We sell consumer electronics online and want a foldable camera quadcopter drone for first-time pilots and holiday use.
It ships in our standard gift box, and most returns in this category come from shipping damage, broken propellers and flat batteries.

1. Volume is 60,000 a year. It is a cheap product, so unit cost matters more than refinement.
2. Folded, with propellers and battery fitted, it must go into a compartment of 155 x 155 x 70 mm.
3. Ready to fly, it must weigh less than 250 g, the limit for the lightest drone class in our main markets.
4. It must hover for 20 minutes in calm air on one charge.
5. Total lift must be at least twice the weight, so that it copes with a breeze.
6. It sends 1080p video at 25 frames a second to the customer's phone. The pilot can aim the camera anywhere from level to straight down while flying.
7. It holds its position hands-off, outdoors and low over an indoor floor.
8. Folding and unfolding take no tools, and nothing may work loose or fold by itself in flight.
9. It stands on a table by itself, with at least 5 mm under the camera at every camera angle.
10. The battery comes out by hand, cannot go in the wrong way, and charges overnight from a 5 V supply through the micro USB lead we already pack.
11. A customer can replace a damaged propeller with one small hand tool.
12. One control on the craft must stop all rotors even if the software hangs.
13. It flies in dry weather from 5 to 35 °C.
14. Boxed, it must survive a 1 m drop onto a hard floor without damage.

## Design

**What has to be carried, and where it must fit**

1. **Load cases.** I take 200 g as the nominal mass. My estimates by group add up to 78 + 30 + 30 + 12 + 38 + 14 + 13 = 215 g (battery, motors, arms, blades, shells, boards, camera), so lift is judged at 215 g, or 2.1 N. Twice that is 4.2 N. The other cases are rotor thrust on an arm's hinge, rotor torque trying to fold it, and the boxed drop.

2. **Rotors of 136 mm on a 200 x 160 mm pattern.** Ideal hover power falls as rotor diameter grows. With 100 mm rotors, the 30 W hover budget would rise towards 40 W, and nine tenths of an 11.1 Wh battery would last about 15 minutes. At 136 mm, neighbouring rotors still have 24 mm between them.

**Folding four arms past each other**

3. **Arms that swing flat, on two levels.** Fixed arms lose at once: the motor pods alone span 220 mm. Folded, the front arms point back and the rear arms forward, and their lines cross, so they cannot share a level. The front arms' undersides are at 32.5 mm above the ground and the rear ones' at 16.5 mm. Between the rear arm's top and the front arm there are 6 mm, of which a folded leg takes up to 3.2 mm.

4. **Front arms set off from their hinges.** The beam runs 3.1 mm to one side of the pivot. Folded, it passes the waist with about 0.9 mm to spare; on the pivot's line it would cut some 2 mm into the body. This makes the front arms a mirrored pair. The rear arm is symmetrical, so one shape serves both sides.

5. **Front legs that hinge.** A fixed leg would hit the open rear arm as the front arm folds. Folding the rear arm first fails too, because its motor hits the open front arm. The order is therefore legs, front arms, rear arms. The rear feet belong to the hull.

6. **Blades on pivots.** A rigid 136 mm propeller would reach 68 mm from the middle of each folded pod: turned lengthwise it makes the craft over 240 mm long, turned crosswise over 200 mm wide. Each rotor has two separate blades on shoulder screws. They lie back for packing, and spinning throws them straight.

**Keeping an open arm still**

7. **A hollow hinge with a sprung plunger.** The arm's root turns on a hull post and is trapped by a ring in the top cover. Motor wires leave through its centre. An acetal plunger under 31 N drops into a notch at each end of travel and presses the arm against its stop. It lets go at about 0.09 N m, against 0.015 N m of peak rotor torque. At a rear pod that is 0.09 / 0.085 = 1.1 N by hand.

8. **Rocking sets the spring's force.** Full thrust asks 1.3 N x 93 mm = 121 N mm, less about 13 N mm for the weight of motor, blades and arm, which leaves 108 N mm. Hover asks less than half of this. A 24 N spring would keep the root seated against 110 N mm, only 2% more, and the thrust is an estimate. At 31 N it is 110 x 31 / 24 = 142 N mm, about 30% more than full thrust asks. Past that the arm only rocks through its play, about a degree, and the ring still traps it.

**Lift, current and heat**

9. **Direct-drive brushless motors, 1403 size, 2,750 rpm/V.** At the 10,000 rpm cap each rotor lifts an estimated 1.3 N and uses the motor's 15 mN m peak. Hover is at 6,200 rpm: 15 x 0.62² = 5.8 mN m, against 10 mN m rated. Two ball bearings carry each shaft.

10. **Two 1,500 mAh lithium-polymer cells in series.** 7.4 V x 1.5 Ah = 11.1 Wh. The battery board carries the charger and a 30 A fuse. No switch lies in the flight current's path. The cells have 1.6 mm to swell into.

11. **One main board on four silicone grommets.** It carries the flight controller and four motor drivers. Satellite receiver, barometer and downward flow camera serve position holding. While the power button is down, hardware holds all motor controllers in reset, whatever the software does.

**Aiming and cooling the camera**

12. **A 2 g servo behind the barrel, geared 24 to 30.** Placed in line with the tilt axis, it would reach about 27 mm from the centreline, where the folded rear pod comes in. The drag spring asks 2 N mm; the servo gives 20. That spring also stops the camera flopping in the gear backlash.

13. **An aluminium channel inside the barrel.** The module loses 0.7 W in a closed shell. A thermal pad leads it to the channel, which spreads it along roof and floor.

**How the pieces are made at 60,000 a year**

- Shells, deck, arms, covers, legs, cradle, camera shells, battery case and button: injection-moulded ABS. Walls are 1.0 to 1.2 mm, drafted 0.7° in most places. Arms open downward, so the core forms channel and plunger troughs.
- Blades: moulded PA6-GF30, in two hands.
- Plungers and tilt wheel: moulded acetal. Pinion: moulded nylon.
- Nose trim, camera face and tail lens: moulded polycarbonate, the trim and lens passing lamp light.
- Heat spreader: stamped aluminium. Blade screws: headed and rolled steel. Springs: coiled wire. Foam pads: die cut.
- Circuit boards: FR4, reflow soldered.
- Bought: motors, servo, camera modules, receiver, power switch, thermal pad, cells, battery connector, grommets and the other screws.

**Wires**

- Three 0.8 mm wires per motor run inside the arm, through the root and into a saddle, then are soldered to the main board from above.
- The rear motors' wires pass the battery in a duct.
- Servo, video board, receiver and lamps plug into keyed sockets.

**Assembly and service**

1. Build the camera, then close the cradle round camera, spring and servo. Screw it under the hull.
2. Fit video board and belly from below.
3. Screw each motor into its arm, lay the wires, set plungers and springs, close the arm and, in front, hinge the leg. Drop the arms onto their posts.
4. Fit battery plug, front lamp board, nose trim, deck, receiver, tail lamp board and main board. Solder the motor wires and the battery leads, and plug in the rest.
5. Fit the top cover, with button and tail lens, and drive four screws from below. This traps all four arms.
6. Screw on the blades. Solder the cells to their board, weld the battery case and slide the pack in.

For service, a blade comes off with one screw. An arm needs the top cover off and three wires unsoldered.

**Check against the brief**

1. Cost: not costed. The processes suit the volume, but the craft must be priced before release.
2. Folded size: met, about 138 x 137 x 60 mm with blades laid back. The blades swing freely, so the craft must ship in a moulded-pulp insert that holds them; the compartment leaves 8 mm for it on each side, and 5 mm above and below. The insert is still to be designed.
3. Mass: met on estimate, 200 g nominal and 215 g by groups against 250 g; to be weighed.
4. Flight time: missed on estimate at 215 g, where 30 x (215 / 200)^1.5 = 33 W takes the whole 11.1 Wh in 20 minutes. At 200 g, 30 W takes 10 Wh, which leaves little reserve. Mass must fall or the cells grow; then to be tested.
5. Lift: 4 x 1.3 / 2.1 = 2.5 times the weight on estimate; to be tested.
6. Aiming: met in hover, 90° of tilt. In forward flight the nose dips and level is out of reach, so the tilt range must grow upward by the pitch angle. Video: the module is rated for it; the link to the phone is to be tested. There is no stabiliser, so the picture moves with the craft.
7. Position holding: sensors fitted; to be tested.
8. Folding: no tools, met. Holding in flight: 90 N mm against 15 for folding and 142 N mm against 108 for rocking, on estimate; to be tested at full throttle, with the thread-locking patches of the blade and motor screws.
9. Standing: met, 7.4 mm against 5 mm at the worst camera angle, about halfway down.
10. Battery: removal and keying met. The bevelled lower edges keep it out upside down; tail first, the latch meets the door's sill and there are no contacts to connect. At 0.3 A, charging takes at least 1.5 / 0.3 = 5 hours; to be tested. It must be charged outside the craft, because the hull covers its socket. It ships connected, so the standby drain must be worked out, or it may arrive flat.
11. Propellers: met, with a 1.3 mm hex key.
12. Stop control: provided in hardware; to be tested.
13. Temperature: to be tested. I expect the main board to allow 40 °C air in flight. Above 30 °C the craft should not stand switched on for long, because the camera then lacks moving air. This stays open up to 35 °C: the encoder must sleep on the ground or get a better heat path.
14. Boxed drop: not shown. Over 5 mm of insert the craft stops at 1,000 / 5 = 200 times gravity or more; insert, latch and hinges must be worked out for that, then tested.

design.py (build123d, millimetres) builds the pieces and their assembly, and ends with product, the parts list, where each made piece names the folder of its shop programs. Its other words: bodies: what moves as one, the first standing still; joins: how the copies of a body hold; joints: a tree, each at 0 in the pose drawn; after: joints that move first; holds_by: the pair that keeps a setting, or hand, or load; stops: copies that meet at the end of a range; couples: gears, screws, belts and cables; followers: pushed along until they touch; springs: their two ends; cables: drawn only; order: each copy with the way it comes from, and how far; show: about six seconds of the product at work; comes_out: pulls right out; limbs: a latch, tab or flap that bends as part of its piece; yearly: how many are made in a year; spec: the ratings, loads, sizes and flows of such a product; drives: what moves each axis; tools: tool points with their payload; balances: it walks, flies, swims or balances. Part 1 of 3:

FILE: design.py
"""Folding camera quadcopter. The nose points to -y, the craft's left is +x; shells share the airframe's origin, on the floor under the rotors' centre."""

import functools
import math

from build123d import *


# ---- Moulding
WALL, THIN = 1.2, 1.0  # body and camera shells; arms, belly, deck and battery
DRAFT = 0.7
PLAY, LEAD_IN = 0.1, 0.3  # a side, at journals and covers; chamfer of pins and bores
LAP_H, LAP_T, LAP_PLAY = 0.8, 0.5, 0.05  # the lip by which one shell laps inside another
BOSS_D, PILOT_D, CLEAR_D, WELL_D = 3.6, 1.35, 1.9, 3.7  # for 1.7 thread-forming screws
SMALL_BOSS_D, SMALL_PILOT_D, SMALL_CLEAR_D, SMALL_WELL_D = 3.2, 1.1, 1.6, 3  # for 1.4 screws
SUNK_D, SUNK_HEAD_D, SUNK_RIM, SUNK_THREAD_L, TAPPING_PITCH = 1.4, 2.6, 0.1, 3.3, 0.45  # countersunk thread-forming screws; pitch in diameters

# ---- Rotor pattern and arms
MOTOR_X, MOTOR_Y = 100, 80
FRONT_PIVOT, REAR_PIVOT = (20, -33, 32.5), (27, 36.5, 16.5)  # z: the arm's underside
FRONT_OPEN = -28.5  # headings of the left arms from +x
REAR_OPEN = math.degrees(math.atan2(MOTOR_Y - REAR_PIVOT[1], MOTOR_X - REAR_PIVOT[0]))
FRONT_FOLDED, REAR_FOLDED = 84, -84
FRONT_POD = Vector(MOTOR_X - FRONT_PIVOT[0], -MOTOR_Y - FRONT_PIVOT[1]).rotate(Axis.Z, -FRONT_OPEN)
REAR_POD = Vector(MOTOR_X - REAR_PIVOT[0], MOTOR_Y - REAR_PIVOT[1]).rotate(Axis.Z, -REAR_OPEN)
FRONT_W, FRONT_H, REAR_W, REAR_H, ARM_EDGE_R, ARM_ROOF = 8.6, 9, 7.5, 10, 1.4, 1.2
FRONT_ELBOW, FRONT_FLARE, FRONT_BLEND = 7, 15, 14  # where the front and rear flank leave the root, and their radius there
REAR_ROOT_H, REAR_RAMP = 8, (9, 24)
ROOT_R, POD_D, POD_H, CUP_D, POD_BLEND = 5.7, 20.5, 10.5, 18.3, 5
MOTOR_SEAT = 7.3  # above the arm's underside
WIRE_BORE, WIRE_SLOT, WIRE_ROOF, LEAD_SLOT = 5.6, 1.5, 6.5, 1.8  # the slot grips two wires side by side, and these keep the third
COLLAR_R, COLLAR_H, JOURNAL_R, FRONT_JOURNAL_H, REAR_JOURNAL_H = 4.4, 2.2, 3.9, 4.5, 2  # lower and upper journal of a root
FRONT_EXIT, REAR_EXIT, EXIT_W, SADDLE_R, SADDLE_GRIP, SADDLE_H = 215, 160, 3, 6.1, 2.3, 1.2  # the wires leave a root on this heading, off the line of its load
ARM_SCREW_X, POD_SCREW, KNEE_SCREW, KNEE_EAR_D, ROOT_CORES = 45, (5.9, 3.9), (-6.6, 3.9), 4, ((4.2, -4.4), (7.6, -5.3), (12.2, -5.6))
STOP_D, FRONT_STOPS, REAR_STOPS = 4, ((23.4, -44.6), (18.9, -18.8)), ((29.7, 44.4), (22.8, 30.6))  # the hull's posts at the ends of the folds

# ---- Detents: a sprung plunger in the arm for each fold and each leg; the folds' cams and plungers are greased
DETENT, LEG_DETENT_W, DETENT_EAR, DETENT_SPIGOT, DETENT_EYE = (11, 3.2, 3), 4, (5, 1.5, 0.5), (1.6, 8), (7.5, 4, 1.2)  # lengths count from the tip of the round nose
DETENT_Z, DETENT_TRAVEL = 2.6, (-0.6, 1.1)  # the ears only keep a plunger in until its cam is fitted; in use the nose bears first, whatever the play
# 31 N as fitted: it keeps a root seated on its post against 142 N mm, where full thrust asks 108
SPRING_D, SPRING_WIRE, SPRING_COILS, SPRING_FREE, SPRING_FITTED = 3, 0.6, 14, 17, 12.5
CAM_D, CAM_TOP, CAM_CORE, CAM_LIP_R, CAM_LEAD = 6.4, 4.8, 2, 1, 6  # a notch lies CAM_LEAD degrees past its stop, so the nose presses arm or leg against it
CAM_CHAMFER = 0.8  # it pushes the plunger back as the arm goes on its post
FOLD_APEX, FOLD_PRESSURE = 2.6, 18  # the nose's tip from the axis, and its pressure angle, at rest: a fold lets go at 0.09 N m
LEG_APEX, LEG_PRESSURE = 2.3, 31  # a leg lets go at 0.14 N m, 4 N at its foot

# ---- Legs
LEG_AXIS, LEG_FOLD = (-2.5, DETENT_Z), 90  # from the pod's centre and underside
LEG_TOP_W, LEG_TIP_W, LEG_TOP_T, LEG_TIP_T, LEG_TIP_R = 11.8, 7.2, 3.2, 1.8, 2.4
KNUCKLE_W, KNUCKLE_R, LEG_CAM_W, KNUCKLE_PLAY, LEG_HEEL, AXLE_L, AXLE_HEAD_Y = 11, 1.8, 4.2, 0.2, 0.8, 18, 9.5

# ---- Motor: outrunner 14 x 3, from its mounting face
BELL_D, BELL_TOP, BLADE_SEAT, BLADE_PITCH_R = 17.5, 9.2, 10, 5
MOTOR_PCD, MOTOR_SCREW_D, MOTOR_SCREW_PITCH = 9, 1.6, 0.35  # three M1.6
BASE_D, BASE_H, TUBE_D, TUBE_TOP, SHAFT_D = 13.5, 2.2, 5.4, 7, 1.5
STATOR_D, STATOR_Z, STATOR_H, SLOTS, POLES = 14, 3.4, 3, 12, 14
BELL_BORE, BELL_SKIRT, BELL_PLATE, THREAD_RELIEF = 16.4, 2.5, 7.6, 0.5
BEARING_D, BEARING_H, BEARING_LEVELS, CLIP_Z = 4, 2, (0.9, 5), 0.55  # 681X

# ---- Blades: radius from the pivot, leading edge, trailing edge, pitch angle, thickness, height above the seat
BLADE = [(1.5, 1.8, -1.8, 14, 2.4, 2.7), (4, 2.7, -3.2, 19, 2.0, 2.7), (9, 6.0, -6.8, 22, 1.6, 2.5), (15, 6.8, -9.1, 22, 1.4, 2.3), (24, 6.6, -10.4, 20, 1.3, 1.9),
         (38, 5.5, -10.4, 15, 1.2, 0.9), (52, 3.5, -8.3, 12, 1.0, 0.0), (60, 1.7, -5.6, 10, 0.9, -0.5), (63, 0.2, -3.8, 9, 0.9, -0.7)]
BLADE_CAMBER, BLADE_CREST, BLADE_NOSE = 0.03, 0.45, (0.85, 1.5)  # a cambered aerofoil, in chords; the fullness and length of its round nose
BLADE_HEEL, BLADE_BEVEL, BLADE_EDGE = 0.85, 1, 0.3  # it stays thick enough to fill up to the bevel of its trailing edge
HUB_D, HUB_H, HUB_PLAY = 5.5, 4.3, 0.05
SHOULDER_D, SHOULDER_L, HEAD_D, HEAD_H, BLADE_THREAD_L, KEY_AF, KEY_DEPTH = 2.6, 3.5, 3.7, 1.1, 2.4, 1.3, 0.9
ROTOR_POSE = {"front left": (-8, 25, -22), "front right": (25, 3, 2), "rear left": (8, 4, 27), "rear right": (4, -43, 10)}

# ---- Top cover: y, half width, knee z, shoulder x and z, crest x and z, z at SPINE_X, top
COVER = [(-71, 22.6, 38.5, 21.6, 41.0, 16.0, 42.0, 39.8, 39.8), (-65, 23.9, 39.5, 23.0, 43.2, 16.0, 45.4, 43.7, 43.9), (-58, 24.8, 41.0, 23.8, 47.2, 15.5, 49.2, 47.8, 48.1),
         (-46, 25.8, 42.5, 24.6, 52.0, 15.5, 53.6, 53.4, 53.8), (-36, 26.1, 44.0, 24.4, 54.0, 15.0, 55.6, 55.9, 56.3), (-27, 25.6, 44.0, 22.6, 53.8, 14.0, 56.2, 56.7, 57.0),
         (-14, 19.9, 46.0, 18.4, 53.8, 12.0, 56.7, 57.6, 57.9), (4, 19.8, 46.5, 17.0, 54.2, 11.5, 58.0, 59.0, 59.4), (14, 19.7, 46.0, 16.6, 54.5, 11.5, 58.4, 59.4, 59.8),
         (25, 19.5, 44.0, 16.0, 54.0, 11.0, 57.8, 58.7, 59.1), (37, 14.2, 44.0, 13.2, 53.0, 10.2, 56.8, 57.5, 57.8), (52, 13.2, 44.0, 11.8, 52.0, 9.2, 56.0, 56.7, 56.9)]
SPINE_X = 7
# ---- The hull's shoulders: y, half width, knee z, chine x and z, keel z
SHOULDERS = [(-71, 22.6, 38.5, 18.0, 36.6, 39.0), (-65, 23.9, 37.0, 18.0, 34.2, 35.6), (-58, 24.8, 35.0, 18.5, 30.6, 30.6), (-46, 25.8, 33.0, 21.0, 28.0, 27.0),
             (-36, 26.1, 31.5, 23.0, 27.0, 26.0), (-27, 25.6, 32.0, 21.0, 27.0, 26.0), (-20, 22.4, 33.0, 17.5, 27.0, 26.0), (-12, 17.5, 34.0, 13.0, 27.0, 26.0)]
NOSE_Y, NOSE_R, TAIL_Y = -67.7, 57, 50
NOSE_SEAM, ARM_SEAM, LUG_SEAM = 40, 41.8, 24.6
SEAM = [(-58, NOSE_SEAM, 0), (-48, ARM_SEAM, 0), (-17, ARM_SEAM, 0), (8.5, 45, 4), (19, 27, 6), (24, LUG_SEAM, 0)]  # y, z, corner radius
TUB = [(19.7, -27.5), (20.0, 30)]  # the battery bay's flank at TUB_TOP
TUB_TOP, TUB_Z, BAY_Z, PAN_Z, SHELF_Z, LUG_TOP = 46, 20.1, 29, 13, 43.3, 29.1  # BAY_Z: underside of the floor over the camera
SHELF_X, SHELF_Y = 19.7, 23
UPPER_LUG = [(18.5, 28.8, 10), (33.4, 30.2, 6), (35.8, 47, 9), (20.5, TAIL_Y + 0.3, 10)]  # x, y, corner radius
LOWER_LUG = [(18.5, 28.8, 10), (33.4, 30.2, 6), (33.6, 38.5, 6), (30.5, 48.4, 4), (20.5, TAIL_Y + 0.3, 10)]
FOOT, FOOT_D = (13.7, 46.5), (4.2, 1.8)
FOOT_CORE = 6
LENS_Y, LENS_TONGUE, LENS_WALL = 45, 2.5, 2.4
EYE, EYE_SIZE, BRIDGE_Z, BRIDGE_H, TRIM_T = (16.6, 39.9), (7.6, 4.6), 40.7, 3.6, 1.4
TAB_Z, TAB_W, LAMP_WINDOW = 37.4, 4.4, (11.5, 22.4)
FRONT_SCREW, REAR_SCREW, REAR_CLAMP_Z = (20, -54), (21.3, 46.3), 19  # shell screws
FRONT_DOWEL, REAR_DOWEL, DOWEL, LAP_YS = (17, -46.5, 41), (26, 44.8, 24.3), (1.5, 2.4), (-13, 27)  # pins and lap that place the cover on the hull
BUTTON_Y, BUTTON_D, BUTTON_TOP = -19.3, 8.6, 58
BUTTON_ARM_Z, BUTTON_ARM_W, BUTTON_SCREW_Y, BUTTON_GAP = 53, 3, -2, 0.4  # the gap lies between stem and switch

# ---- Belly
BELLY_Z, BELLY_X, BELLY_FOOT_X, BELLY_END, BELLY_FOOT_END, BELLY_R = 11, 19.3, 17.2, 28.5, 22, 2
BELLY_SCREW_X, BELLY_SCREW_YS, BELLY_CLAMP_Z, BELLY_LIP = 13.6, (-22, 16), 15.5, (18, -12, 6)  # the lip: x, y, y
VENT, VENT_PITCH, VENT_COUNT, VENT_Y = (1.3, 8), (2.8, 10), (7, 3), -8
FLOW_Y, FLOW_SIZE, FLOW_LENS_D = 15, (12, 9, 4), 4.5
CABLE_GATE = (-12, -1, 17.3)  # from belly to cradle: x, x, lowest z

# ---- Camera
TILT_Y, TILT_Z = -57, 19.3
BARREL_R, BARREL_W = 9, 20.6
SNOUT = [(0, BARREL_W, 2 * BARREL_R, 1.3), (3.5, 20.5, 17.6, 1.6), (7, 20.3, 16.2, 2.3), (9.4, 19.8, 14.6, 2.8)]  # ahead of the axis, width, height, corner
FACE, FACE_DOT, LENS_X, LENS_D = (17.6, 12.4, 1.8), (1, 4.3, 1.2), 4, 7  # M7 lens barrel
CHEEK_R, CHEEK_IN, CHEEK_OUT, CHEEK_EDGE_R, CHEEK_BOSS_D, CHEEK_BOSS_X, CHEEK_DOT = 9.7, 10.9, 16.1, 2.2, 10, 17.3, 3.1
CHIN = [(3.2, -CHEEK_R, 8), (8.5, -6.4, 5), (21, -8.2, 10), (TUB[0][1] - TILT_Y - 0.2, -8.2, 2.8)]  # the cradle's lower edge, from the tilt axis
SKID, CHIN_SLOT = (20.5, -6.4, 9, 3.2), (19.5, 1.5, 4, 1)  # y, z, length, reach or height
TRUNNION_D, TRUNNION_FLATS, TRUNNION_TIP_D, TRUNNION_STEP, TRUNNION_END = 4.4, 3.4, 3.2, 13.4, 15.9
SENSOR, CAMERA_SCREW_X, CAMERA_LEAD = (8.5, 2.6), -4.5, (5.4, 2.6)  # module's side and depth; the lead hole's z and size
ENCODER, ENCODER_X, ENCODER_CHIP = (15.6, 11, 1), 0.6, (6, 1)  # the module's board and its chip
THERMAL_PAD, THERMAL_SQUEEZE, BOARD_RELIEF = (6, 6, 1.5), 0.3, 0.3  # the pad on that chip alone holds the module on its seat
SPREADER_W, SPREADER_H, SPREADER_T, SPREADER_HOLE_D = 17.4, 15, 0.5, 5.8  # the heat spreader behind the pad
WING_KNEE, WING_TIP, WING_ANGLE, WING_KNEE_R, WING_TIP_R = 3.5, 6.5, 11, 1, 2.5  # its wings follow the snout's roof and floor ahead of the axis
SPREADER_BACK = ENCODER_CHIP[1] + THERMAL_PAD[2] - THERMAL_SQUEEZE + SPREADER_T
DRAG_D, DRAG_WIRE, DRAG_COILS, DRAG_FREE, DRAG_FITTED = 5.5, 0.4, 3, 6, TRUNNION_STEP + PLAY - BARREL_W / 2  # 1.6 N along the tilt axis: 2 N mm of drag
MODULE, WHEEL_TEETH, PINION_TEETH, GEAR_X, GEAR_W, GEAR_GRIP, BACKLASH, MESH_ANGLE = 0.5, 30, 24, 11.1, 2.2, 0.07, 0.1, 6
SERVO_AXIS = Vector(0, MODULE * (WHEEL_TEETH + PINION_TEETH) / 2, 0).rotate(Axis.X, MESH_ANGLE)
SERVO, SERVO_TOP, SERVO_TAB, SERVO_SCREW_Y, SPLINE_D, SPLINE_FLATS = (17, 15.4, 8), 9.7, 6, 13, 3, 2.4  # 2 g servo
PINION_HUB, SERVO_RIB_Y = (5, 1.2), 11.4
CRADLE_SCREW, CRADLE_TIE, CRADLE_LAP = (8, -34.5), (26.4, -5.3), 0.6  # to the hull; across the halves; their lip

# ---- Inside the body, all
DECK_Z, DECK_X, DECK_ENDS, DECK_SCREW, DECK_WINDOW = 41.1, 13.8, (-45, 48.4), (9.5, -42), (13, 12, -36)
GUIDE_X, GUIDE_YS, RAIL_PLAY, RAIL_TAPER = 16.5, (-8, 3), 0.15, 4  # ribs beside the battery, and the rails under its bevels
WIRE_D, DUCT_WALL, DUCT_TOP, DUCT_END, RISER_YS = 0.8, THIN, 26, 42.5, (3.9, 9.5)  # the motors' wires, and the duct that keeps the rear ones out of the battery's way
AERIAL_X, AERIAL_Y, AERIAL_GRIP, AERIAL_APRON = 8, -52, 0.7, 1.6  # the deck's forks for the WiFi aerial
FLOOR_HOLE = (13, 6, -41)  # width, length, y
BOARD, BOARD_Y, BOARD_Z, BOARD_HOLES, BOARD_HOLE_D = (29, 56, 1), -1, 47.1, (11.3, 24.6), 3
GROMMET_D, GROMMET_FLANGE, GROMMET_BORE, GROMMET_SQUEEZE, BOARD_THREAD = 4.4, 1.5, 2.2, 0.4, (1.7, 4)
SWITCH, PLUNGER_H, SWITCH_TRAVEL = (4.2, 3.2, 1.6), 0.9, 0.25
BAROMETER, FOAM_FRAME, FOAM_WINDOW, FOAM, FOAM_R, ANTENNA = (-3.5, 3), (9.5, 9.5, 1.5), 3.5, (7, 7, 2), 0.5, (-13, -3.4)  # the barometer is under the board
PHASE_PAD_X, PHASE_PAD_YS, PHASE_PITCH, SUPPLY_PAD = 13.1, (-11.5, 17), 3, (7, -19)  # on the main board
SOCKETS = {"servo": (4.4, -1, 1), "video": (-3.6, -1, 1), "front lamp": (-5.6, -1, -1), "receiver": (-3.1, 1, 1), "tail lamp": (5, 1, 1)}  # x; front or rear edge; lower or upper face
VIDEO, VIDEO_Y, VIDEO_Z, VIDEO_HOLES, VIDEO_SOCKETS, AERIAL_PLUG = (21, 32, 0.8), -6, 15.7, (7.8, -7.6), (-6.4, 1.6, 2), (4.5, 13.3)
RECEIVER, PATCH, RECEIVER_Y, RECEIVER_Z = (17, 12, 2), (12, 12, 2.6), 36, 50.3  # it stands above the main board and its leads
FRONT_LAMP, FRONT_LAMP_AT, FRONT_LED_X = (34, 7, 0.8), (-58.6, 38.7), 14.5
TAIL_LAMP, TAIL_LAMP_AT, TAIL_LED_X = (16, 9, 0.8), (43.4, DECK_Z + THIN + 4.5), 5
PLUG, PLUG_EAR, PLUG_EAR_Y, BLADES, BLADE_STEP, CONTACT = (11, 5, 5), (15, 1.2), -29, 4, 2.5, (0.6, 3.6, 3)  # 2.5 mm blade connector

# ---- Battery
PACK, PACK_FRONT, PACK_Z, PACK_WALL, PACK_BEVEL = (32.6, 88, 19.6), TUB[0][1] + WALL + 0.2, TUB_Z + WALL, THIN, 1.4  # only the lower edges are bevelled, which keys the pack
PACK_SHOULDER, GRIP_NECK, GRIP_X, GRIP_Z, GRIP_RIB_YS = 51.5, (10, 55), 11, 35, (57.2, 59.6)  # the ribbed grip at its tail
WELD_STEP, DIRECTOR = 0.6, (0.38, 0.04, 0.3)  # the lid's tongue; the energy director under it: width at foot and crest, height
CELL, CELL_Y, CELL_PLAY, CELL_TAB_X, CELL_TAB_W = (30, 62, 8), 13.8, 0.25, 7, 3.6  # 803062 pouch cells, with a tenth of their height to swell into
PAD, PAD_R, PAD_PITCH = (24, 6, 2.2), 2, 52
PACK_BOARD, PACK_BOARD_Y, USB, CHARGE_LAMP = (29.6, 16, 0.8), -21.2, (3.2, 8.2), 1.6  # micro USB window; the charging lamp's window
BUTTRESS_XS = (0, -11, 11)  # behind the battery board
LATCH_W, LATCH_T, LATCH_ROOT, LATCH_TIP, LATCH_SLOT, LATCH_PAD = 14, 1.3, 36, 59.6, 0.8, (5, 1.5)
LATCH_BARB, LATCH_PLAY, LATCH_LIFT, LATCH_STOP_Y = 0.7, 0.5, 7, 57.5  # the tongue slopes down by its lift, so that it never rises into the case

LEAN = math.tan(math.radians(DRAFT))
SIDES = (1, -1)
FLOOR = BAY_Z + WALL
DECK_TOP = DECK_Z + THIN
PACK_SEAM = PACK_Z + PACK[2] / 2
PLUG_Z = FLOOR + PLUG[2] / 2
RAIL_X = PACK[0] / 2 - LEAN * PACK[2] / 2 - PACK_BEVEL + RAIL_PLAY
LATCH_SLOPE = math.tan(math.radians(LATCH_LIFT))
SILL_Z = PACK_Z + PACK_WALL - LATCH_T - (LOWER_LUG[-1][1] - LATCH_ROOT) * LATCH_SLOPE - 2 * PLAY
FORWARD, BACKWARD, UPSIDE_DOWN = Rot(90, 0, 0), Rot(-90, 0, 0), Rot(180, 0, 0)  # their z points ahead, astern and down


# ---------------------------------------------------------------- shapes that many pieces use

def block(x0, x1, y0, y1, z0, z1):
    return Solid.make_box(abs(x1 - x0), abs(y1 - y0), abs(z1 - z0), Plane((min(x0, x1), min(y0, y1), min(z0, z1))))


def rod(x, y, d, z0, z1):
    return Solid.make_cylinder(d / 2, abs(z1 - z0), Plane((x, y, min(z0, z1))))


def post(x, y, d, root, tip):
    """A drafted boss, or the core pin of a hole: d across at its tip."""
    return Solid.make_cone(d / 2 + LEAN * abs(tip - root), d / 2, abs(tip - root), Plane((x, y, root), z_dir=(0, 0, tip - root)))


def pilot(x, y, d, mouth, end):
    """The drafted hole for a thread-forming screw: d across half-way down."""
    return post(x, y, d - LEAN * abs(end - mouth), mouth, end)


def outline(corners, z=0):
    """A flat face through corners (x, y) or (x, y, radius)."""
    points, edges, ends = [Vector(c[0], c[1], z) for c in corners], [], []
    for before, point, after, corner in zip([points[-1], *points], points, [*points[1:], points[0]], corners):
        u, v, r = (before - point).normalized(), (after - point).normalized(), corner[2] if len(corner) > 2 else 0
        half = math.radians(u.get_angle(v)) / 2
        ends.append((point + u * (r / math.tan(half)), point + v * (r / math.tan(half))))
        if r > 0:
            edges.append(Edge.make_three_point_arc(ends[-1][0], point + (u + v).normalized() * (r / math.sin(half) - r), ends[-1][1]))
    face = Face(Wire(edges + [Edge.make_line(a[1], b[0]) for a, b in zip(ends, [*ends[1:], ends[0]])]))
    return face if face.normal_at().Z > 0 else -face


def prism(corners, root, tip, draft=DRAFT):
    """A drafted extrusion along z, of that outline at its root."""
    solid = Solid.extrude(outline(corners, root), (0, 0, tip - root))
    return solid.draft(solid.faces().sort_by(Axis.Z)[1:-1], Plane((0, 0, root), z_dir=(0, 0, tip - root)), draft)


def rib(x0, x1, y0, y1, root, tip):
    """A drafted rib, of that size at its tip."""
    size = lambda z, more: Wire.make_rect(abs(x1 - x0) + 2 * more, abs(y1 - y0) + 2 * more, Plane(((x0 + x1) / 2, (y0 + y1) / 2, z)))
    return Solid.make_loft([size(root, LEAN * abs(tip - root)), size(tip, 0)], ruled=True)


def across(corners, half=60):
    """A side view (y, z) drawn right across the craft."""
    return Solid.extrude(Plane.YZ.offset(-half) * outline(corners), (2 * half, 0, 0))


def lengthwise(corners, y0, y1):
    """A front view (x, z) drawn from y0 to y1."""
    return Solid.extrude(Plane.XZ.offset(-y0) * outline(corners), (0, y1 - y0, 0))


def both_sides(corners):
    return [*corners, *((-c[0], *c[1:]) for c in corners[::-1])]


def pair(*shapes):
    return [copy for shape in shapes for copy in (shape, shape.mirror(Plane.YZ))]


def inset(corners, by):
    """An anticlockwise outline moved inward."""
    moved = []
    for a, b, c in zip([corners[-1], *corners], corners, [*corners[1:], corners[0]]):
        u, v = ((Vector(*q[:2]) - Vector(*p[:2])).normalized().rotate(Axis.Z, 90) for p, q in ((a, b), (b, c)))
        point = Vector(*b[:2]) + (u + v) * (by / (1 + u.dot(v)))
        moved.append((point.X, point.Y, *(max(r - math.copysign(1, u.cross(v).Z) * by, 0) for r in b[2:])))
    return moved


def evened(rows, count):
    """Rows at even steps, on curves through the given ones that never overshoot them."""
    steps = [b[0] - a[0] for a, b in zip(rows, rows[1:])]
    rates = [[(v - u) / h for u, v in zip(a, b)] for a, b, h in zip(rows, rows[1:], steps)]
    slopes = [rates[0], *([2 * p * q / (p + q) if p * q > 0 else 0 for p, q in zip(a, b)] for a, b in zip(rates, rates[1:])), rates[-1]]
    out = []
    for i in range(count):
        s, k = i * sum(steps) / (count - 1), 0
        while k < len(steps) - 1 and s > steps[k]:
            s, k = s - steps[k], k + 1
        t, h = s / steps[k], steps[k]
        out.append([(1 + 2 * t) * (1 - t) ** 2 * a + t * (1 - t) ** 2 * h * p + t * t * (3 - 2 * t) * b + t * t * (t - 1) * h * q for a, b, p, q in zip(rows[k], rows[k + 1], slopes[k], slopes[k + 1])])
    return out


def sections(rows, half_section, wall, way):
    """Mirrored spline sections across y, a wall inside the skin; way is 1 for a roof and -1 for a bottom."""
    nets, wires = [[Vector(x, row[0], z) for x, z in half_section(*row[1:])] for row in rows], []
    for k, net in enumerate(nets):
        ahead, behind, points = nets[min(k + 1, len(nets) - 1)], nets[max(k - 1, 0)], []
        for i, p in enumerate(net):
            after = net[i + 1] if i + 1 < len(net) else Vector(-net[i - 1].X, p.Y, net[i - 1].Z)
            along = (p - net[i - 1]).normalized() + (after - p).normalized() if i else after - p
            inward, run = Vector(-along.Z, 0, along.X).normalized() * way, ahead[i] - behind[i]
            points.append(p + inward * wall * math.hypot(1, inward.dot(run) / run.Y))
        points += [Vector(-p.X, p.Y, p.Z) for p in points[-2::-1]]
        spans = len(points) - 2
        wires.append(Wire([Edge.make_bspline(points, [0, 0, *range(spans + 1), spans, spans], 2), Edge.make_line(points[-1], points[0])]))
    return wires


# ---------------------------------------------------------------- the skin, and the room a wall inside it

def cover_section(half, knee, shoulder_x, shoulder_z, crest_x, crest_z, spine_z, top):
    return [(half + (knee - 15) * LEAN, 15), (half + 5 * LEAN, knee - 5), (half, knee), (shoulder_x, shoulder_z), (crest_x, crest_z), (SPINE_X, spine_z), (0, top)]


def shoulder_section(half, knee, chine_x, chine_z, keel):
    return [(half + (48 - ARM_SEAM) * LEAN, 48), (half, ARM_SEAM), (half - (ARM_SEAM - knee) * LEAN, knee), (chine_x, chine_z), (SPINE_X, keel), (0, keel)]


def nose_plan(wall, way, end):
    """All that lies behind the nose's arc and before end, drafted away from the seam: upward (1) or downward (-1)."""
    r, low, high = NOSE_R - wall, 15 - NOSE_SEAM, 65 - NOSE_SEAM
    arc = Solid.make_cone(r - way * low * LEAN, r - way * high * LEAN, high - low, Plane((0, NOSE_Y + NOSE_R, NOSE_SEAM + low)))
    return arc + block(-40, 40, -30, end, 16, 64)


def above_seam(lift=0):
    return across(inset([(-120, NOSE_SEAM), *((y, z, r) if r else (y, z) for y, z, r in SEAM), (120, LUG_SEAM), (120, 120), (-120, 120)], lift))


def softened(solid, side, radius):
    return solid.fillet(radius, solid.edges().group_by(Axis.Z)[side]) if radius > 0.2 else solid


@functools.cache
def cover_skin(wall=0):
    hood = Solid.make_loft(sections(evened(COVER, 42), cover_section, wall, 1)) & nose_plan(wall, 1, TAIL_Y - WALL - 0.5)
    shelf = prism(inset(both_sides([(SHELF_X, SHELF_Y), (SHELF_X, TAIL_Y)]), wall - 8 * LEAN), LUG_SEAM - 8, SHELF_Z - wall)
    lugs = prism(inset(both_sides(UPPER_LUG), wall - 2 * math.tan(math.radians(3))), LUG_SEAM - 2, LUG_TOP - wall, 3)
    return hood + softened(shelf, -1, 0.9 - wall) + softened(lugs, -1, 1 - wall)


def tub_skin(wall=0):
    return prism(inset(both_sides([TUB[0], (TUB[1][0], TUB[1][1] + 3)]), wall), TUB_TOP, TUB_Z + wall)


def seam_lap(more=0):
    """Within this the hull's flanks rise past the seam, into a rebate of the cover."""
    return (tub_skin(WALL - LAP_T - more) & block(-40, 40, LAP_YS[0] - more, LAP_YS[1] + more, LUG_SEAM - 1, 60)) - above_seam(LAP_H + 2 * more)


@functools.cache
def hull_skin(wall=0):
    shoulders = Solid.make_loft(sections(evened(SHOULDERS, 22), shoulder_section, wall, -1)) & nose_plan(wall, -1, 0)
    pan = prism(inset(both_sides(LOWER_LUG), wall - 2 * LEAN), LUG_SEAM + 2, PAN_Z + wall)
    return (shoulders & block(-40, 40, -80, 0, BAY_Z + wall, 47)) + tub_skin(wall) + softened(pan, 0, 1.6 - wall)


def at_pivot(pivot, heading=0):
    return Pos(*pivot) * Rot(0, 0, heading)


def fold_sizes(front):
    """The left pivot, and the headings at the two ends of the fold, anticlockwise."""
    return (FRONT_PIVOT, FRONT_OPEN, FRONT_FOLDED) if front else (REAR_PIVOT, REAR_FOLDED, REAR_OPEN)


def fold_slot(front, more=0):
    """What a left arm sweeps through the hull's wall; the slot's two ends are its stops."""
    pivot, first, last = fold_sizes(front)
    plan = beam_plan(front, -more)
    flank = lambda corners, turn: [(*tuple(Vector(min(x, 24), y).rotate(Axis.Z, turn))[:2], *r) for x, y, *r in corners]
    return Pos(*pivot) * prism([*flank(plan[:len(plan) // 2], first), *flank([(24, 20)], first + 20), *flank(plan[len(plan) // 2:], last)], -PLAY - more, 15, -DRAFT)


# ---------------------------------------------------------------- detents and the sockets of the folds

SPRING_END = DETENT[0] + SPRING_FITTED


def plunger_body(width, nose_plane, across_nose, along_nose):
    """The origin is the tip of its nose; x points to the spring. A fitting pin in its eye draws it back, and sets it down in the trough."""
    length, (ear_x, ear_l, ear_out) = DETENT[0], DETENT_EAR
    with BuildPart() as plunger:
        with BuildSketch(nose_plane):
            with Locations((across_nose / 2, 0)):
                Circle(across_nose / 2)
                Rectangle(length - across_nose / 2, across_nose, align=(Align.MIN, Align.CENTER))
        extrude(amount=along_nose / 2, both=True)
        with Locations((ear_x + ear_l / 2, 0)):
            Box(ear_l, width + 2 * ear_out, DETENT[2])
        with BuildSketch():
            with Locations((DETENT_EYE[0], 0)):
                SlotOverall(*DETENT_EYE[1:])
        extrude(amount=DETENT[2], both=True, mode=Mode.SUBTRACT)
        with BuildSketch(Plane.YZ.offset(length)):
            Circle(DETENT_SPIGOT[0] / 2)
        extrude(amount=DETENT_SPIGOT[1])
        chamfer(plunger.edges().sort_by(Axis.X)[-1], 0.2)
    return plunger.part


def make_detent_plunger():
    return plunger_body(DETENT[1], Plane.XY, DETENT[1], DETENT[2])


def make_leg_plunger():
    return plunger_body(LEG_DETENT_W, Plane.XZ, DETENT[2], LEG_DETENT_W)


def make_detent_spring():
    return tube(SPRING_D - 2 * SPRING_WIRE, SPRING_D, 0, SPRING_FITTED)


def detent_trough(width, mouth, roof, more=0):
    """Open from below: the plunger's guide; the spring's bed, which ends in its seat; the pockets that stop the ears; over all, the wires' slot."""
    half, bed, low, top = width / 2 + PLAY + more, DETENT[1] / 2 + PLAY + more, -COLLAR_H - 1, DETENT_Z + DETENT[2] / 2 + PLAY + more
    ear_x, ear_l, ear_out = DETENT_EAR
    return [rib(mouth, SPRING_END - LEAN + more, -bed, bed, low, top),
            *([rib(mouth, DETENT[0] + DETENT_TRAVEL[1] + 0.3 + more, -half, half, low, top)] if half > bed else []),
            rib(ear_x + DETENT_TRAVEL[0] - more, ear_x + ear_l + DETENT_TRAVEL[1] + more, -half - ear_out, half + ear_out, low, top),
            rib(mouth, SPRING_END + 2, -WIRE_SLOT / 2 - more, WIRE_SLOT / 2 + more, low, roof + more)]


def cam_rim(tip, nose_r, pressure, fold):
    """A disc with a shallow, round-lipped notch for each end of a fold; the nose rests on +x, and travels anticlockwise."""
    flank = math.radians(pressure - CAM_LEAD)
    bottom = ((tip + nose_r) * math.cos(math.radians(pressure)) - nose_r) / math.cos(flank)
    out, aside = bottom + CAM_D * math.sin(flank), CAM_D * math.cos(flank)
    with BuildSketch() as cam:
        Circle(CAM_D / 2)
        with Locations(Rot(0, 0, -CAM_LEAD), Rot(0, 0, fold + CAM_LEAD)):
            Polygon((bottom, 0), (out, -aside), (out, aside), align=None, mode=Mode.SUBTRACT)
        fillet(cam.vertices(), CAM_LIP_R)
    return cam.face().outer_wire()


def cam_ring(rim, z, less):
    return Pos(0, 0, z) * rim.scale(1 - 2 * less / CAM_D, about=(0, 0, 0))


def fold_post_d(z):
    return CAM_D - 2 * LEAN * (z - DETENT_Z + DETENT[2] / 2)


def fold_cam(front):
    """The post on which a root turns. Spring and thrust both bear on its inboard side, where the root's bore is whole."""
    pivot, first, last = fold_sizes(front)
    rim, step = cam_rim(FOLD_APEX, DETENT[1] / 2, FOLD_PRESSURE, last - first), DETENT_Z - DETENT[2] / 2 - 0.3
    ring = lambda z, more=0: cam_ring(rim, z, (CAM_D - fold_post_d(z)) / 2 + more)
    cam = Rot(0, 0, first + detents(front)[0][2]) * Solid.make_loft([ring(step), ring(CAM_TOP - CAM_CHAMFER), ring(CAM_TOP, CAM_CHAMFER)], ruled=True)
    return Pos(*pivot) * (cam + post(0, 0, fold_post_d(step) + 0.02, -COLLAR_H - PLAY - 0.5, step) - post(0, 0, CAM_CORE - 0.1, CAM_TOP + 1, -COLLAR_H - PLAY))


def lower_socket(pivot, d):
    """The boss on which a root stands, and whose bore backs its collar."""
    return Pos(*pivot) * rod(0, 0, d, -COLLAR_H - PLAY - WALL, -PLAY)


def collar_bores():
    return pair(*(rod(x, y, 2 * (COLLAR_R + 2 * PLAY), z - COLLAR_H - PLAY, z) for x, y, z in (FRONT_PIVOT, REAR_PIVOT)))


def root_sizes(front):
    """The left pivot, the heights of the root's shoulder and of its journal's end, and the heading on which the wires leave."""
    pivot, root, journal, exit = (FRONT_PIVOT, FRONT_H, FRONT_JOURNAL_H, FRONT_EXIT) if front else (REAR_PIVOT, REAR_ROOT_H, REAR_JOURNAL_H, REAR_EXIT)
    return pivot, pivot[2] + root, pivot[2] + root + journal, exit


def upper_socket(front, roof):
    """The ring in which a root's upper journal runs, with a lead-in, and a flared gap for the wires."""
    (x, y, _), shoulder, _, exit = root_sizes(front)
    foot, bore, half = shoulder + PLAY, JOURNAL_R + PLAY, EXIT_W / 2
    lean = LEAN * (roof - foot)
    ring = Solid.revolve(Plane.XZ * outline([(bore + LEAD_IN, foot), (bore + 1.3, foot), (bore + 1.3 + lean, roof), (bore - lean, roof), (bore, foot + LEAD_IN)]), 360, Axis.Z)
    gap = across(both_sides([(half + 1, foot - 0.5), (half, foot + 0.5), (half - lean, roof + 1)]), 4)
    return at_pivot((x, y, 0), exit) * (ring - Pos(4, 0, 0) * gap)


def wire_saddle(front, foot):
    """Grips a motor's three wires side by side, square before the gap of the cover's ring."""
    (x, y, _), _, end, exit = root_sizes(front)
    half = SADDLE_GRIP / 2
    return at_pivot((x, y, 0), exit) * (rib(SADDLE_R, SADDLE_R + WALL, -half - WALL, half + WALL, foot, end + SADDLE_H) - block(0, 20, -half, half, end, end + 3))


def dowel(x, y, z):
    d, length = DOWEL
    return Pos(x, y, z) * Solid.revolve(Plane.XZ * outline([(0, -0.5), (d / 2, -0.5), (d / 2, length - LEAD_IN), (d / 2 - LEAD_IN, length), (0, length)]), 360, Axis.Z)


# ---------------------------------------------------------------- body

def battery_door():
    return rib(-GUIDE_X, GUIDE_X, TAIL_Y - 3, TAIL_Y + 9, LUG_SEAM - 2, DECK_Z)


def battery_sill(more=0):
    """Its corners pass only the pack's bevelled edges; the latch lies in its notch."""
    notch = LATCH_W / 2 + 0.5
    return lengthwise(inset(both_sides([(notch, SILL_Z), (notch, PACK_Z), (RAIL_X, PACK_Z), (GUIDE_X, PACK_Z + GUIDE_X - RAIL_X), (GUIDE_X, 30)]), -more), TAIL_Y - 3, TAIL_Y + 9)


def bay_rail():
    """A bevelled rail that brings the pack square to its plug, and the wall of the rear motor's duct."""
    end, rise = LOWER_LUG[0][1] + WALL - 0.2, GUIDE_X - RAIL_X
    rail = lengthwise([(RAIL_X - 0.5, PACK_Z - 0.5), (GUIDE_X + 0.7, PACK_Z - 0.5), (GUIDE_X + 0.65, PACK_Z + rise), (GUIDE_X, PACK_Z + rise)], TUB[0][1] + WALL / 2, end)
    rail -= across([(end - RAIL_TAPER, PACK_Z + rise + 0.1), (end + 0.1, PACK_Z), (end + 0.1, PACK_Z + rise + 0.1)])
    duct = rib(GUIDE_X, GUIDE_X + DUCT_WALL, GUIDE_YS[1], DUCT_END - 1, PAN_Z, DUCT_TOP)
    in_pan = rib(GUIDE_X, GUIDE_X + WALL + 0.1, end + WALL, DUCT_END, PAN_Z, DUCT_TOP)
    return [rail, (duct + in_pan) & hull_skin(WALL / 2)]


def lens_bay():
    return rib(-18, 18, LENS_Y, TAIL_Y + 9, 70, SHELF_Z)


def lamp_window(more=0):
    return block(LAMP_WINDOW[0] - more, LAMP_WINDOW[1] + more, NOSE_Y - 5, NOSE_Y + 7, TAB_Z - 0.15 - more, NOSE_SEAM + 3)


def hull_wells(more=0):
    """Counterbores of the four shell screws, from below."""
    return pair(post(*FRONT_SCREW, WELL_D + 2 * more, BAY_Z - 2, TAB_Z - THIN + more), post(*REAR_SCREW, WELL_D + 2 * more, PAN_Z - 2, REAR_CLAMP_Z - THIN + more))


def foot_cores(more=0):
    return pair(Solid.make_cone(0.5 + more, FOOT_D[0] / 2 - THIN + more, FOOT_CORE + more, Plane((*FOOT, PAN_Z + WALL + 0.5 - FOOT_CORE - more))))


def make_top_cover():
    lamp_y, lamp_z = FRONT_LAMP_AT
    with BuildPart() as cover:
        add(cover_skin())
        add(cover_skin(WALL), mode=Mode.SUBTRACT)
        add(above_seam(), mode=Mode.INTERSECT)
        add([battery_door(), lens_bay(), seam_lap(LAP_PLAY)], mode=Mode.SUBTRACT)
        # sockets of the arm roots and the dowels, screw bosses and the ribs that keep the lamp boards down
        hanging = pair(upper_socket(True, 58), post(*FRONT_SCREW, BOSS_D, 55, TAB_Z + THIN), post(*FRONT_DOWEL[:2], BOSS_D, 56, FRONT_DOWEL[2] + 2 * PLAY))
        hanging += [post(0, BUTTON_SCREW_Y, SMALL_BOSS_D, 62, BUTTON_ARM_Z + THIN), rib(-0.5, 0.5, lamp_y - 2.5, lamp_y + 1.5, 52, lamp_z + FRONT_LAMP[1] / 2),
                    rib(-0.5, 0.5, TAIL_LAMP_AT[0] - 0.9, TAIL_LAMP_AT[0] + 0.8, 62, TAIL_LAMP_AT[1] + TAIL_LAMP[1] / 2)]
        add([shape & cover_skin(WALL / 2) for shape in hanging])
        add(pair(upper_socket(False, LUG_TOP - WALL / 2), post(*REAR_SCREW, BOSS_D, LUG_TOP - WALL / 2, REAR_CLAMP_Z + THIN), post(*REAR_DOWEL[:2], BOSS_D, LUG_TOP - WALL / 2, LUG_SEAM)))
        add(pair(*(post(x, y, DOWEL[0] + 2 * LAP_PLAY - LEAN * depth, z, z + depth) + Solid.make_cone(DOWEL[0] / 2 + 0.6, DOWEL[0] / 2 - 0.1, 0.7, Plane((x, y, z)))
                   for (x, y, z), depth in ((FRONT_DOWEL, 8), (REAR_DOWEL, LUG_TOP - WALL - REAR_DOWEL[2])))), mode=Mode.SUBTRACT)
        add([*pair(pilot(*FRONT_SCREW, PILOT_D, TAB_Z + THIN, TAB_Z + 10), pilot(*REAR_SCREW, PILOT_D, REAR_CLAMP_Z + THIN, LUG_TOP - WALL)),
             rod(0, BUTTON_SCREW_Y, SMALL_PILOT_D, BUTTON_ARM_Z, BUTTON_ARM_Z + 4.7)], mode=Mode.SUBTRACT)
        add(rod(0, BUTTON_Y, BUTTON_D + 0.5, BUTTON_ARM_Z, BUTTON_TOP + 3), mode=Mode.SUBTRACT)
    return cover.part


def make_hull():
    lamp_y, lamp_z = FRONT_LAMP_AT
    lamp_foot, plug_top, pan_floor = lamp_z - FRONT_LAMP[1] / 2, FLOOR + PLUG[2], PAN_Z + WALL
    with BuildPart() as hull:
        add(hull_skin())
        add(hull_skin(WALL), mode=Mode.SUBTRACT)
        add(above_seam() - seam_lap(), mode=Mode.SUBTRACT)
        # posts that widen the stops of the folds
        stops = [post(*at, STOP_D, TUB_Z, DECK_Z - 1) for at in FRONT_STOPS] + [post(*at, STOP_D, PAN_Z, LUG_SEAM - 0.3) - post(*REAR_PIVOT[:2], 2 * ROOT_R + 0.4, LUG_SEAM, REAR_PIVOT[2] - PLAY) for at in REAR_STOPS]
        stops.append(rib(REAR_SCREW[0] + 2.5, REAR_STOPS[0][0], REAR_DOWEL[1] - 0.8, REAR_DOWEL[1] + 0.8, PAN_Z, REAR_DOWEL[2] - 0.05))
        add([shape & hull_skin(WALL / 2) for shape in pair(*stops, lower_socket(REAR_PIVOT, 2 * ROOT_R + 1.4))])
        add(pair(fold_slot(True), fold_slot(False), lamp_window()), mode=Mode.SUBTRACT)
        add(battery_sill(), mode=Mode.SUBTRACT)
        # rear feet, cored from inside
        add(pair(Solid.make_cone(FOOT_D[1] / 2, FOOT_D[0] / 2, PAN_Z + 0.5, Plane((*FOOT, 0)))))
        add(foot_cores(), mode=Mode.SUBTRACT)
        # the front sockets, and the cams of all four folds
        add(pair(lower_socket(FRONT_PIVOT, 2 * ROOT_R - 0.2)))
        add(collar_bores(), mode=Mode.SUBTRACT)
        add(pair(fold_cam(True), fold_cam(False)))
        # the cover's dowels, the rear wires' saddles, the battery's rails and the lips that place the belly
        add(pair(post(*FRONT_DOWEL[:2], DOWEL[0] + THIN, FLOOR - 0.5, FRONT_DOWEL[2]), dowel(*FRONT_DOWEL), dowel(*REAR_DOWEL), wire_saddle(False, pan_floor - 0.5), *bay_rail(),
                 rib(BELLY_LIP[0] - THIN, BELLY_LIP[0], *BELLY_LIP[1:], TUB_Z + 0.5, TUB_Z - THIN)))
        # screw cups, the battery's guides and the lamp board's posts
        standing = pair(post(*FRONT_SCREW, WELL_D + 2 * WALL, BAY_Z, TAB_Z), post(*REAR_SCREW, WELL_D + 2 * WALL, PAN_Z, REAR_CLAMP_Z),
                        *(rib(GUIDE_X + 0.2, 21, y - WALL / 2, y + WALL / 2, TUB_Z, DECK_Z) for y in GUIDE_YS),
                        rib(8, 8 + WALL, lamp_y - 2, lamp_y + 2.2, BAY_Z, lamp_foot), rib(8, 8 + WALL, lamp_y + 0.1, lamp_y + 2.2, lamp_foot - 0.5, lamp_z + 2),
                        rib(4, 4 + WALL, lamp_y - 3, lamp_y - FRONT_LAMP[2] - 0.1, BAY_Z, lamp_z + 2), rib(FRONT_LAMP[0] / 2 + PLAY, FRONT_LAMP[0] / 2 + PLAY + WALL, lamp_y - 1.6, lamp_y + 3, BAY_Z, TAB_Z - 0.1))
        add([shape & hull_skin(WALL / 2) for shape in standing])
        # posts for the deck, pads for the cradle's screws and the battery plug's slot
        add(pair(post(*DECK_SCREW, BOSS_D, FLOOR - 0.5, DECK_Z), rod(*CRADLE_SCREW, BOSS_D + 0.4, FLOOR - 0.5, FLOOR + THIN),
                 rib(PLUG[0] / 2 + PLAY, PLUG_EAR[0] / 2 + 1.3, PLUG_EAR_Y - 1.9, PLUG_EAR_Y + 1.9, FLOOR - 0.5, plug_top)))
        add(rib(-PLUG_EAR[0] / 2 - 0.05, PLUG_EAR[0] / 2 + 0.05, PLUG_EAR_Y - PLUG_EAR[1] / 2 - 0.03, PLUG_EAR_Y + PLUG_EAR[1] / 2 + 0.03, plug_top + 0.5, FLOOR), mode=Mode.SUBTRACT)
        # bosses under the floor for the belly and the video board
        add(pair(*(post(BELLY_SCREW_X, y, BOSS_D, TUB_Z + 0.5, BELLY_CLAMP_Z) for y in BELLY_SCREW_YS), post(VIDEO_HOLES[0], VIDEO_Y + VIDEO_HOLES[1], SMALL_BOSS_D, TUB_Z + 0.5, VIDEO_Z + VIDEO[2])))
        add(hull_wells(), mode=Mode.SUBTRACT)
        add(pair(rod(*FRONT_SCREW, CLEAR_D, BAY_Z, TAB_Z + 1), rod(*REAR_SCREW, CLEAR_D, pan_floor, REAR_CLAMP_Z + 1), rod(*CRADLE_SCREW, CLEAR_D, BAY_Z - 1, FLOOR + 2),
                 pilot(*DECK_SCREW, PILOT_D, DECK_Z, DECK_Z - 9), *(pilot(BELLY_SCREW_X, y, PILOT_D, BELLY_CLAMP_Z, TUB_Z + 0.1) for y in BELLY_SCREW_YS),
                 pilot(VIDEO_HOLES[0], VIDEO_Y + VIDEO_HOLES[1], SMALL_PILOT_D, VIDEO_Z, TUB_Z + 2)), mode=Mode.SUBTRACT)
        with BuildSketch(Plane.XY.offset(BAY_Z - 1)):
            with Locations((0, FLOOR_HOLE[2])):
                RectangleRounded(*FLOOR_HOLE[:2], 1.5)
        extrude(amount=3, mode=Mode.SUBTRACT)
    return hull.part


def belly_skin(wall=0):
    """A tub with four leaning sides, seen from the side and from the front."""
    front, lean = TUB[0][1] + 0.3, lambda foot, rim: (rim + (rim - foot) / 2, TUB_Z + (TUB_Z - BELLY_Z) / 2)
    side = [(front + 0.3, BELLY_Z), (BELLY_FOOT_END, BELLY_Z), lean(BELLY_FOOT_END, BELLY_END), lean(front + 0.3, front)]
    end = both_sides([(BELLY_FOOT_X, BELLY_Z), lean(BELLY_FOOT_X, BELLY_X)])
    body = across(inset(side, wall)) & Solid.extrude(Plane.XZ.offset(-40) * outline(inset(end, wall)), (0, -80, 0)) & block(-40, 40, -40, 40, 0, TUB_Z + bool(wall))
    return body.fillet(BELLY_R - wall, body.edges().sort_by(Axis.Z)[:8])


def belly_wells(more=0):
    return pair(*(post(BELLY_SCREW_X, y, WELL_D + 2 * more, BELLY_Z - 1, BELLY_CLAMP_Z - THIN + more) for y in BELLY_SCREW_YS))


def belly_gate(more=0):
    return rib(CABLE_GATE[0] - more, CABLE_GATE[1] + more, TUB[0][1] - 3, TUB[0][1] + 2.5, TUB_Z + 2, CABLE_GATE[2] - more)


def make_belly():
    floor = BELLY_Z + THIN
    with BuildPart() as belly:
        add(belly_skin())
        add(belly_skin(THIN), mode=Mode.SUBTRACT)
        add([cup & belly_skin(THIN / 2) for cup in pair(*(post(BELLY_SCREW_X, y, WELL_D + 2 * THIN, BELLY_Z, BELLY_CLAMP_Z + LAP_H) for y in BELLY_SCREW_YS))])
        # the hull's bosses enter the cups' rims
        add(pair(*(Solid.make_cone(BOSS_D / 2 + PLAY, BOSS_D / 2 + PLAY + 0.2, THIN, Plane((BELLY_SCREW_X, y, BELLY_CLAMP_Z))) for y in BELLY_SCREW_YS)), mode=Mode.SUBTRACT)
        # fences of the flow camera
        add(pair(block(FLOW_SIZE[0] / 2 + PLAY, FLOW_SIZE[0] / 2 + PLAY + THIN, FLOW_Y - 3, FLOW_Y + 3, floor - 0.5, floor + 2)))
        add([*belly_wells(), belly_gate()], mode=Mode.SUBTRACT)
        with BuildSketch(Plane.XY.offset(BELLY_Z - 1)):
            with Locations((0, VENT_Y)):
                with GridLocations(*VENT_PITCH, *VENT_COUNT):
                    SlotOverall(VENT[1], VENT[0], rotation=90)
            with Locations((0, FLOW_Y)):
                Circle(FLOW_LENS_D / 2 + PLAY)
            with Locations(*((side * BELLY_SCREW_X, y) for side in SIDES for y in BELLY_SCREW_YS)):
                Circle(CLEAR_D / 2)
        extrude(amount=BELLY_CLAMP_Z - BELLY_Z + 1.5, mode=Mode.SUBTRACT)
    return belly.part


def deck_leg_span():
    return REAR_SCREW[1] - 2.1, REAR_SCREW[1] + 2.1

def make_deck():
    lamp_y, (near, far) = TAIL_LAMP_AT[0], deck_leg_span()
    inner, outer = GUIDE_X + 0.3, GUIDE_X + 1.3
    leg = [(DECK_X - 1, DECK_Z), (inner - 0.3, DECK_Z), (inner, REAR_CLAMP_Z), (REAR_SCREW[0] + 2.1, REAR_CLAMP_Z), (REAR_SCREW[0] + 2.1, REAR_CLAMP_Z + THIN), (outer, REAR_CLAMP_Z + THIN), (outer - 0.3, DECK_TOP), (DECK_X - 1, DECK_TOP)]
    with BuildPart() as deck:
        with BuildSketch(Plane.XY.offset(DECK_Z)):
            add(outline(both_sides([(DECK_X - 1.5, DECK_ENDS[0], 2), (DECK_X - 1.5, -30), (DECK_X, -28), (DECK_X, DECK_ENDS[1] - 0.6)])))
            with Locations((0, GUIDE_YS[0])):
                RectangleRounded(2 * GUIDE_X + 3.4, 4, 1)
            with Locations((0, GUIDE_YS[1] - 0.6)):
                RectangleRounded(2 * GUIDE_X + 3.4, 2.8, 0.5)
            # tabs for the skirts over the rear motors' wires, for the front wires' saddles and for the aerial's forks
            with Locations((0, (GUIDE_YS[1] + RISER_YS[1] + 0.5) / 2)):
                Rectangle(2 * (GUIDE_X + DUCT_WALL + 0.2), RISER_YS[1] + 0.5 - GUIDE_YS[1])
            with Locations(*(Pos(side * FRONT_PIVOT[0], FRONT_PIVOT[1]) * Rot(0, 0, 90 + side * (FRONT_EXIT - 90)) * Pos(SADDLE_R - 0.1, 0) for side in SIDES)):
                Rectangle(5.5, SADDLE_GRIP + 2 * WALL + 0.3, align=(Align.MIN, Align.CENTER))
            with Locations((0, AERIAL_Y - AERIAL_APRON)):
                RectangleRounded(2 * (AERIAL_X + AERIAL_APRON), DECK_ENDS[0] - AERIAL_Y + 3, 0.3, align=(Align.CENTER, Align.MIN))
            with Locations((0, DECK_WINDOW[2])):
                RectangleRounded(*DECK_WINDOW[:2], 1.5, mode=Mode.SUBTRACT)
            # way for the driver to the cradle's screws
            with Locations((0, CRADLE_SCREW[1])):
                SlotCenterToCenter(2 * CRADLE_SCREW[0], WELL_D, mode=Mode.SUBTRACT)
            with Locations(*((0, y) for y in (-12, 10))):
                RectangleRounded(16, 15, 2, mode=Mode.SUBTRACT)
        extrude(amount=THIN)
        # legs that guide the battery; the rear shell screws clamp their feet
        flanks = Solid.extrude(Plane.YZ * outline([(near - 0.3, REAR_CLAMP_Z), (far + 0.1, REAR_CLAMP_Z), (far - 0.2, DECK_TOP), (near, DECK_TOP)]), (30, 0, 0))
        add(pair(Solid.extrude(Plane.XZ.offset(-near + 1) * outline(leg), (0, 7, 0)) & flanks))
        # saddles, skirts and forks; posts of the main board, the stop over the battery plug, the tail lamp's posts and the receiver's stand
        add(pair(wire_saddle(True, DECK_Z + 0.5), rib(GUIDE_X + 0.05, GUIDE_X + DUCT_WALL, RISER_YS[0] + 0.2, RISER_YS[1], DECK_Z + 0.5, DUCT_TOP + 0.2),
                 *(rib(AERIAL_X - 1.1, AERIAL_X + 1.1, AERIAL_Y + side * AERIAL_GRIP / 2, AERIAL_Y + side * (AERIAL_GRIP / 2 + THIN), DECK_Z + 0.5, DECK_TOP + 1.4) for side in SIDES)))
        add(pair(*(post(BOARD_HOLES[0], BOARD_Y + side * BOARD_HOLES[1], BOSS_D + 0.4, DECK_Z + 0.5, BOARD_Z - GROMMET_FLANGE) for side in SIDES)))
        add(rib(-4, 4, PLUG_EAR_Y - 0.3, PLUG_EAR_Y + 0.7, DECK_Z + 0.5, FLOOR + PLUG[2]))
        add(pair(rib(6.4, TAIL_LAMP[0] / 2 + 1.1, lamp_y - 1.1, lamp_y - 0.05, DECK_Z + 0.5, DECK_TOP + 3), rib(TAIL_LAMP[0] / 2 + PLAY, TAIL_LAMP[0] / 2 + 1.1, lamp_y - 0.5, lamp_y + 1, DECK_Z + 0.5, DECK_TOP + 3),
                 rib(2, 4, lamp_y + TAIL_LAMP[2] + 0.05, lamp_y + TAIL_LAMP[2] + 1.1, DECK_Z + 0.5, DECK_TOP + 3),
                 rib(RECEIVER[0] / 2 - 1.3, RECEIVER[0] / 2 - 0.3, RECEIVER_Y - 5, RECEIVER_Y + 4, DECK_Z + 0.5, RECEIVER_Z),
                 rib(RECEIVER[0] / 2 - 1, RECEIVER[0] / 2 + 1.2, RECEIVER_Y - 0.5, RECEIVER_Y + 0.5, DECK_Z + 0.5, RECEIVER_Z + 1.2) - block(0, RECEIVER[0] / 2 + PLAY, 0, 50, RECEIVER_Z, 60)))
        add(pair(rod(*DECK_SCREW, CLEAR_D, DECK_Z - 1, DECK_TOP + 1), rod(*REAR_SCREW, CLEAR_D, REAR_CLAMP_Z - 1, REAR_CLAMP_Z + 2),
                 *(rod(BOARD_HOLES[0], BOARD_Y + side * BOARD_HOLES[1], PILOT_D, DECK_Z - 1, BOARD_Z) for side in SIDES)), mode=Mode.SUBTRACT)
    return deck.part


def nose_shell(inner, outer):
    """What lies between two distances in front of the nose."""
    centre = (0, NOSE_Y + NOSE_R)
    return rod(*centre, 2 * (NOSE_R + outer), 25, 55) - rod(*centre, 2 * (NOSE_R + inner), 25, 55)


def trim_holes():
    return pair(rod(*FRONT_SCREW, CLEAR_D, TAB_Z - 30, TAB_Z + THIN))


def make_nose_trim():
    """Smoked, so that the front lamps shine through its eyes."""
    front, eyes = Plane.XZ.offset(-NOSE_Y + 5), [(side * EYE[0], EYE[1]) for side in SIDES]
    with BuildPart() as trim:
        with BuildSketch(front) as goggles:
            with Locations(*eyes):
                Ellipse(*EYE_SIZE)
            with Locations((0, BRIDGE_Z)):
                Rectangle(2 * EYE[0], BRIDGE_H)
            fillet(goggles.vertices().filter_by(lambda v: 5 < abs(v.X) < EYE[0] - 2), 7)
        extrude(amount=-14)
        add(nose_shell(0, TRIM_T), mode=Mode.INTERSECT)
        chamfer(trim.faces().filter_by(GeomType.CYLINDER).sort_by(SortBy.AREA)[-2:].sort_by(Axis.Y)[0].edges(), 0.4)
        # each eye has an oval groove and a ring round its pupil
        with BuildSketch(front) as grooves:
            with Locations(*eyes):
                Ellipse(EYE_SIZE[0] - 1.5, EYE_SIZE[1] - 1.1)
                Ellipse(EYE_SIZE[0] - 2.5, EYE_SIZE[1] - 1.9, mode=Mode.SUBTRACT)
                Circle(2.1)
                Circle(1.2, mode=Mode.SUBTRACT)
        add(extrude(grooves.sketch, -14, mode=Mode.PRIVATE) & nose_shell(TRIM_T - 0.35, 5), mode=Mode.SUBTRACT)
        # tabs, clamped by the front shell screws
        with BuildSketch(Plane.XY.offset(TAB_Z)) as tabs:
            with Locations(*((side * FRONT_SCREW[0], FRONT_SCREW[1]) for side in SIDES)):
                Circle(TAB_W / 2 - 0.15)
            add([outline([(side * (FRONT_SCREW[0] + s * w), y) for s, w, y in ((-1, TAB_W / 2, NOSE_Y), (1, TAB_W / 2, NOSE_Y), (1, TAB_W / 2 - 0.17, FRONT_SCREW[1]), (-1, TAB_W / 2 - 0.17, FRONT_SCREW[1]))[::side]]) for side in SIDES])
        wedge = across([(NOSE_Y, TAB_Z - 0.1), (FRONT_SCREW[1] + 3, TAB_Z + 0.06), (FRONT_SCREW[1] + 3, TAB_Z + THIN - 0.04), (NOSE_Y, TAB_Z + THIN + 0.14)])
        add(extrude(tabs.sketch, 2, both=True, mode=Mode.PRIVATE) & wedge & nose_shell(-20, 0.5))
        add(trim_holes(), mode=Mode.SUBTRACT)
    return trim.part


def lens_sections(wall, ys, shrinks):
    """The hump's section at the lens's seat, moved back to ys and drawn in by shrinks."""
    rows = [row for row in evened(COVER, 124) if abs(row[0] - LENS_Y) < 1.5]
    return [Pos(0, y - rows[1][0], 0) * sections(rows, cover_section, wall + less, 1)[1] for y, less in zip(ys, shrinks)]


def make_tail_lens():
    above = across([(LENS_Y - 5, SHELF_Z - 0.04), (TAIL_Y + 1, SHELF_Z + 0.09), (TAIL_Y + 1, 70), (LENS_Y - 5, 70)])
    with BuildPart() as lens:
        add(Solid.make_loft(lens_sections(0, (LENS_Y, LENS_Y + 2, TAIL_Y - 1.5, TAIL_Y - 0.5, TAIL_Y), (0, 0.12, 0.3, 0.65, 1.2))))
        # tongue into the cover
        add(Solid.make_loft(lens_sections(WALL + PLAY, (LENS_Y - LENS_TONGUE, LENS_Y + 1), (0.05, 0)), ruled=True) - block(-2, 2, 0, LENS_Y, 40, 70))
        add(Solid.make_loft(lens_sections(LENS_WALL, (LENS_Y - LENS_TONGUE - 1, TAIL_Y - 1.3), (0, 0.15)), ruled=True), mode=Mode.SUBTRACT)
        add(above, mode=Mode.INTERSECT)
    return lens.part


def make_power_button():
    """Its origin is on the button's axis, at the underside of the flexing arm."""
    top, eye, foot = BUTTON_TOP - BUTTON_ARM_Z, BUTTON_SCREW_Y - BUTTON_Y, BOARD_Z + BOARD[2] + SWITCH[2] + PLUNGER_H + BUTTON_GAP - BUTTON_ARM_Z
    with BuildPart() as button:
        add(post(0, 0, BUTTON_D, 0, top))
        fillet(button.edges().sort_by(Axis.Z)[-1], 0.6)
        # flexing arm and stem
        with BuildSketch():
            with Locations((0, eye / 2)):
                Rectangle(BUTTON_ARM_W, eye)
            with Locations((0, eye)):
                Circle(SMALL_BOSS_D / 2 + 0.4)
                Circle(SMALL_CLEAR_D / 2, mode=Mode.SUBTRACT)
        extrude(amount=THIN)
        add(post(0, 0, BUTTON_D - 2 * THIN, -1, top - THIN), mode=Mode.SUBTRACT)
        add(post(0, 0, 1.8, top - THIN / 2, foot))
    return button.part
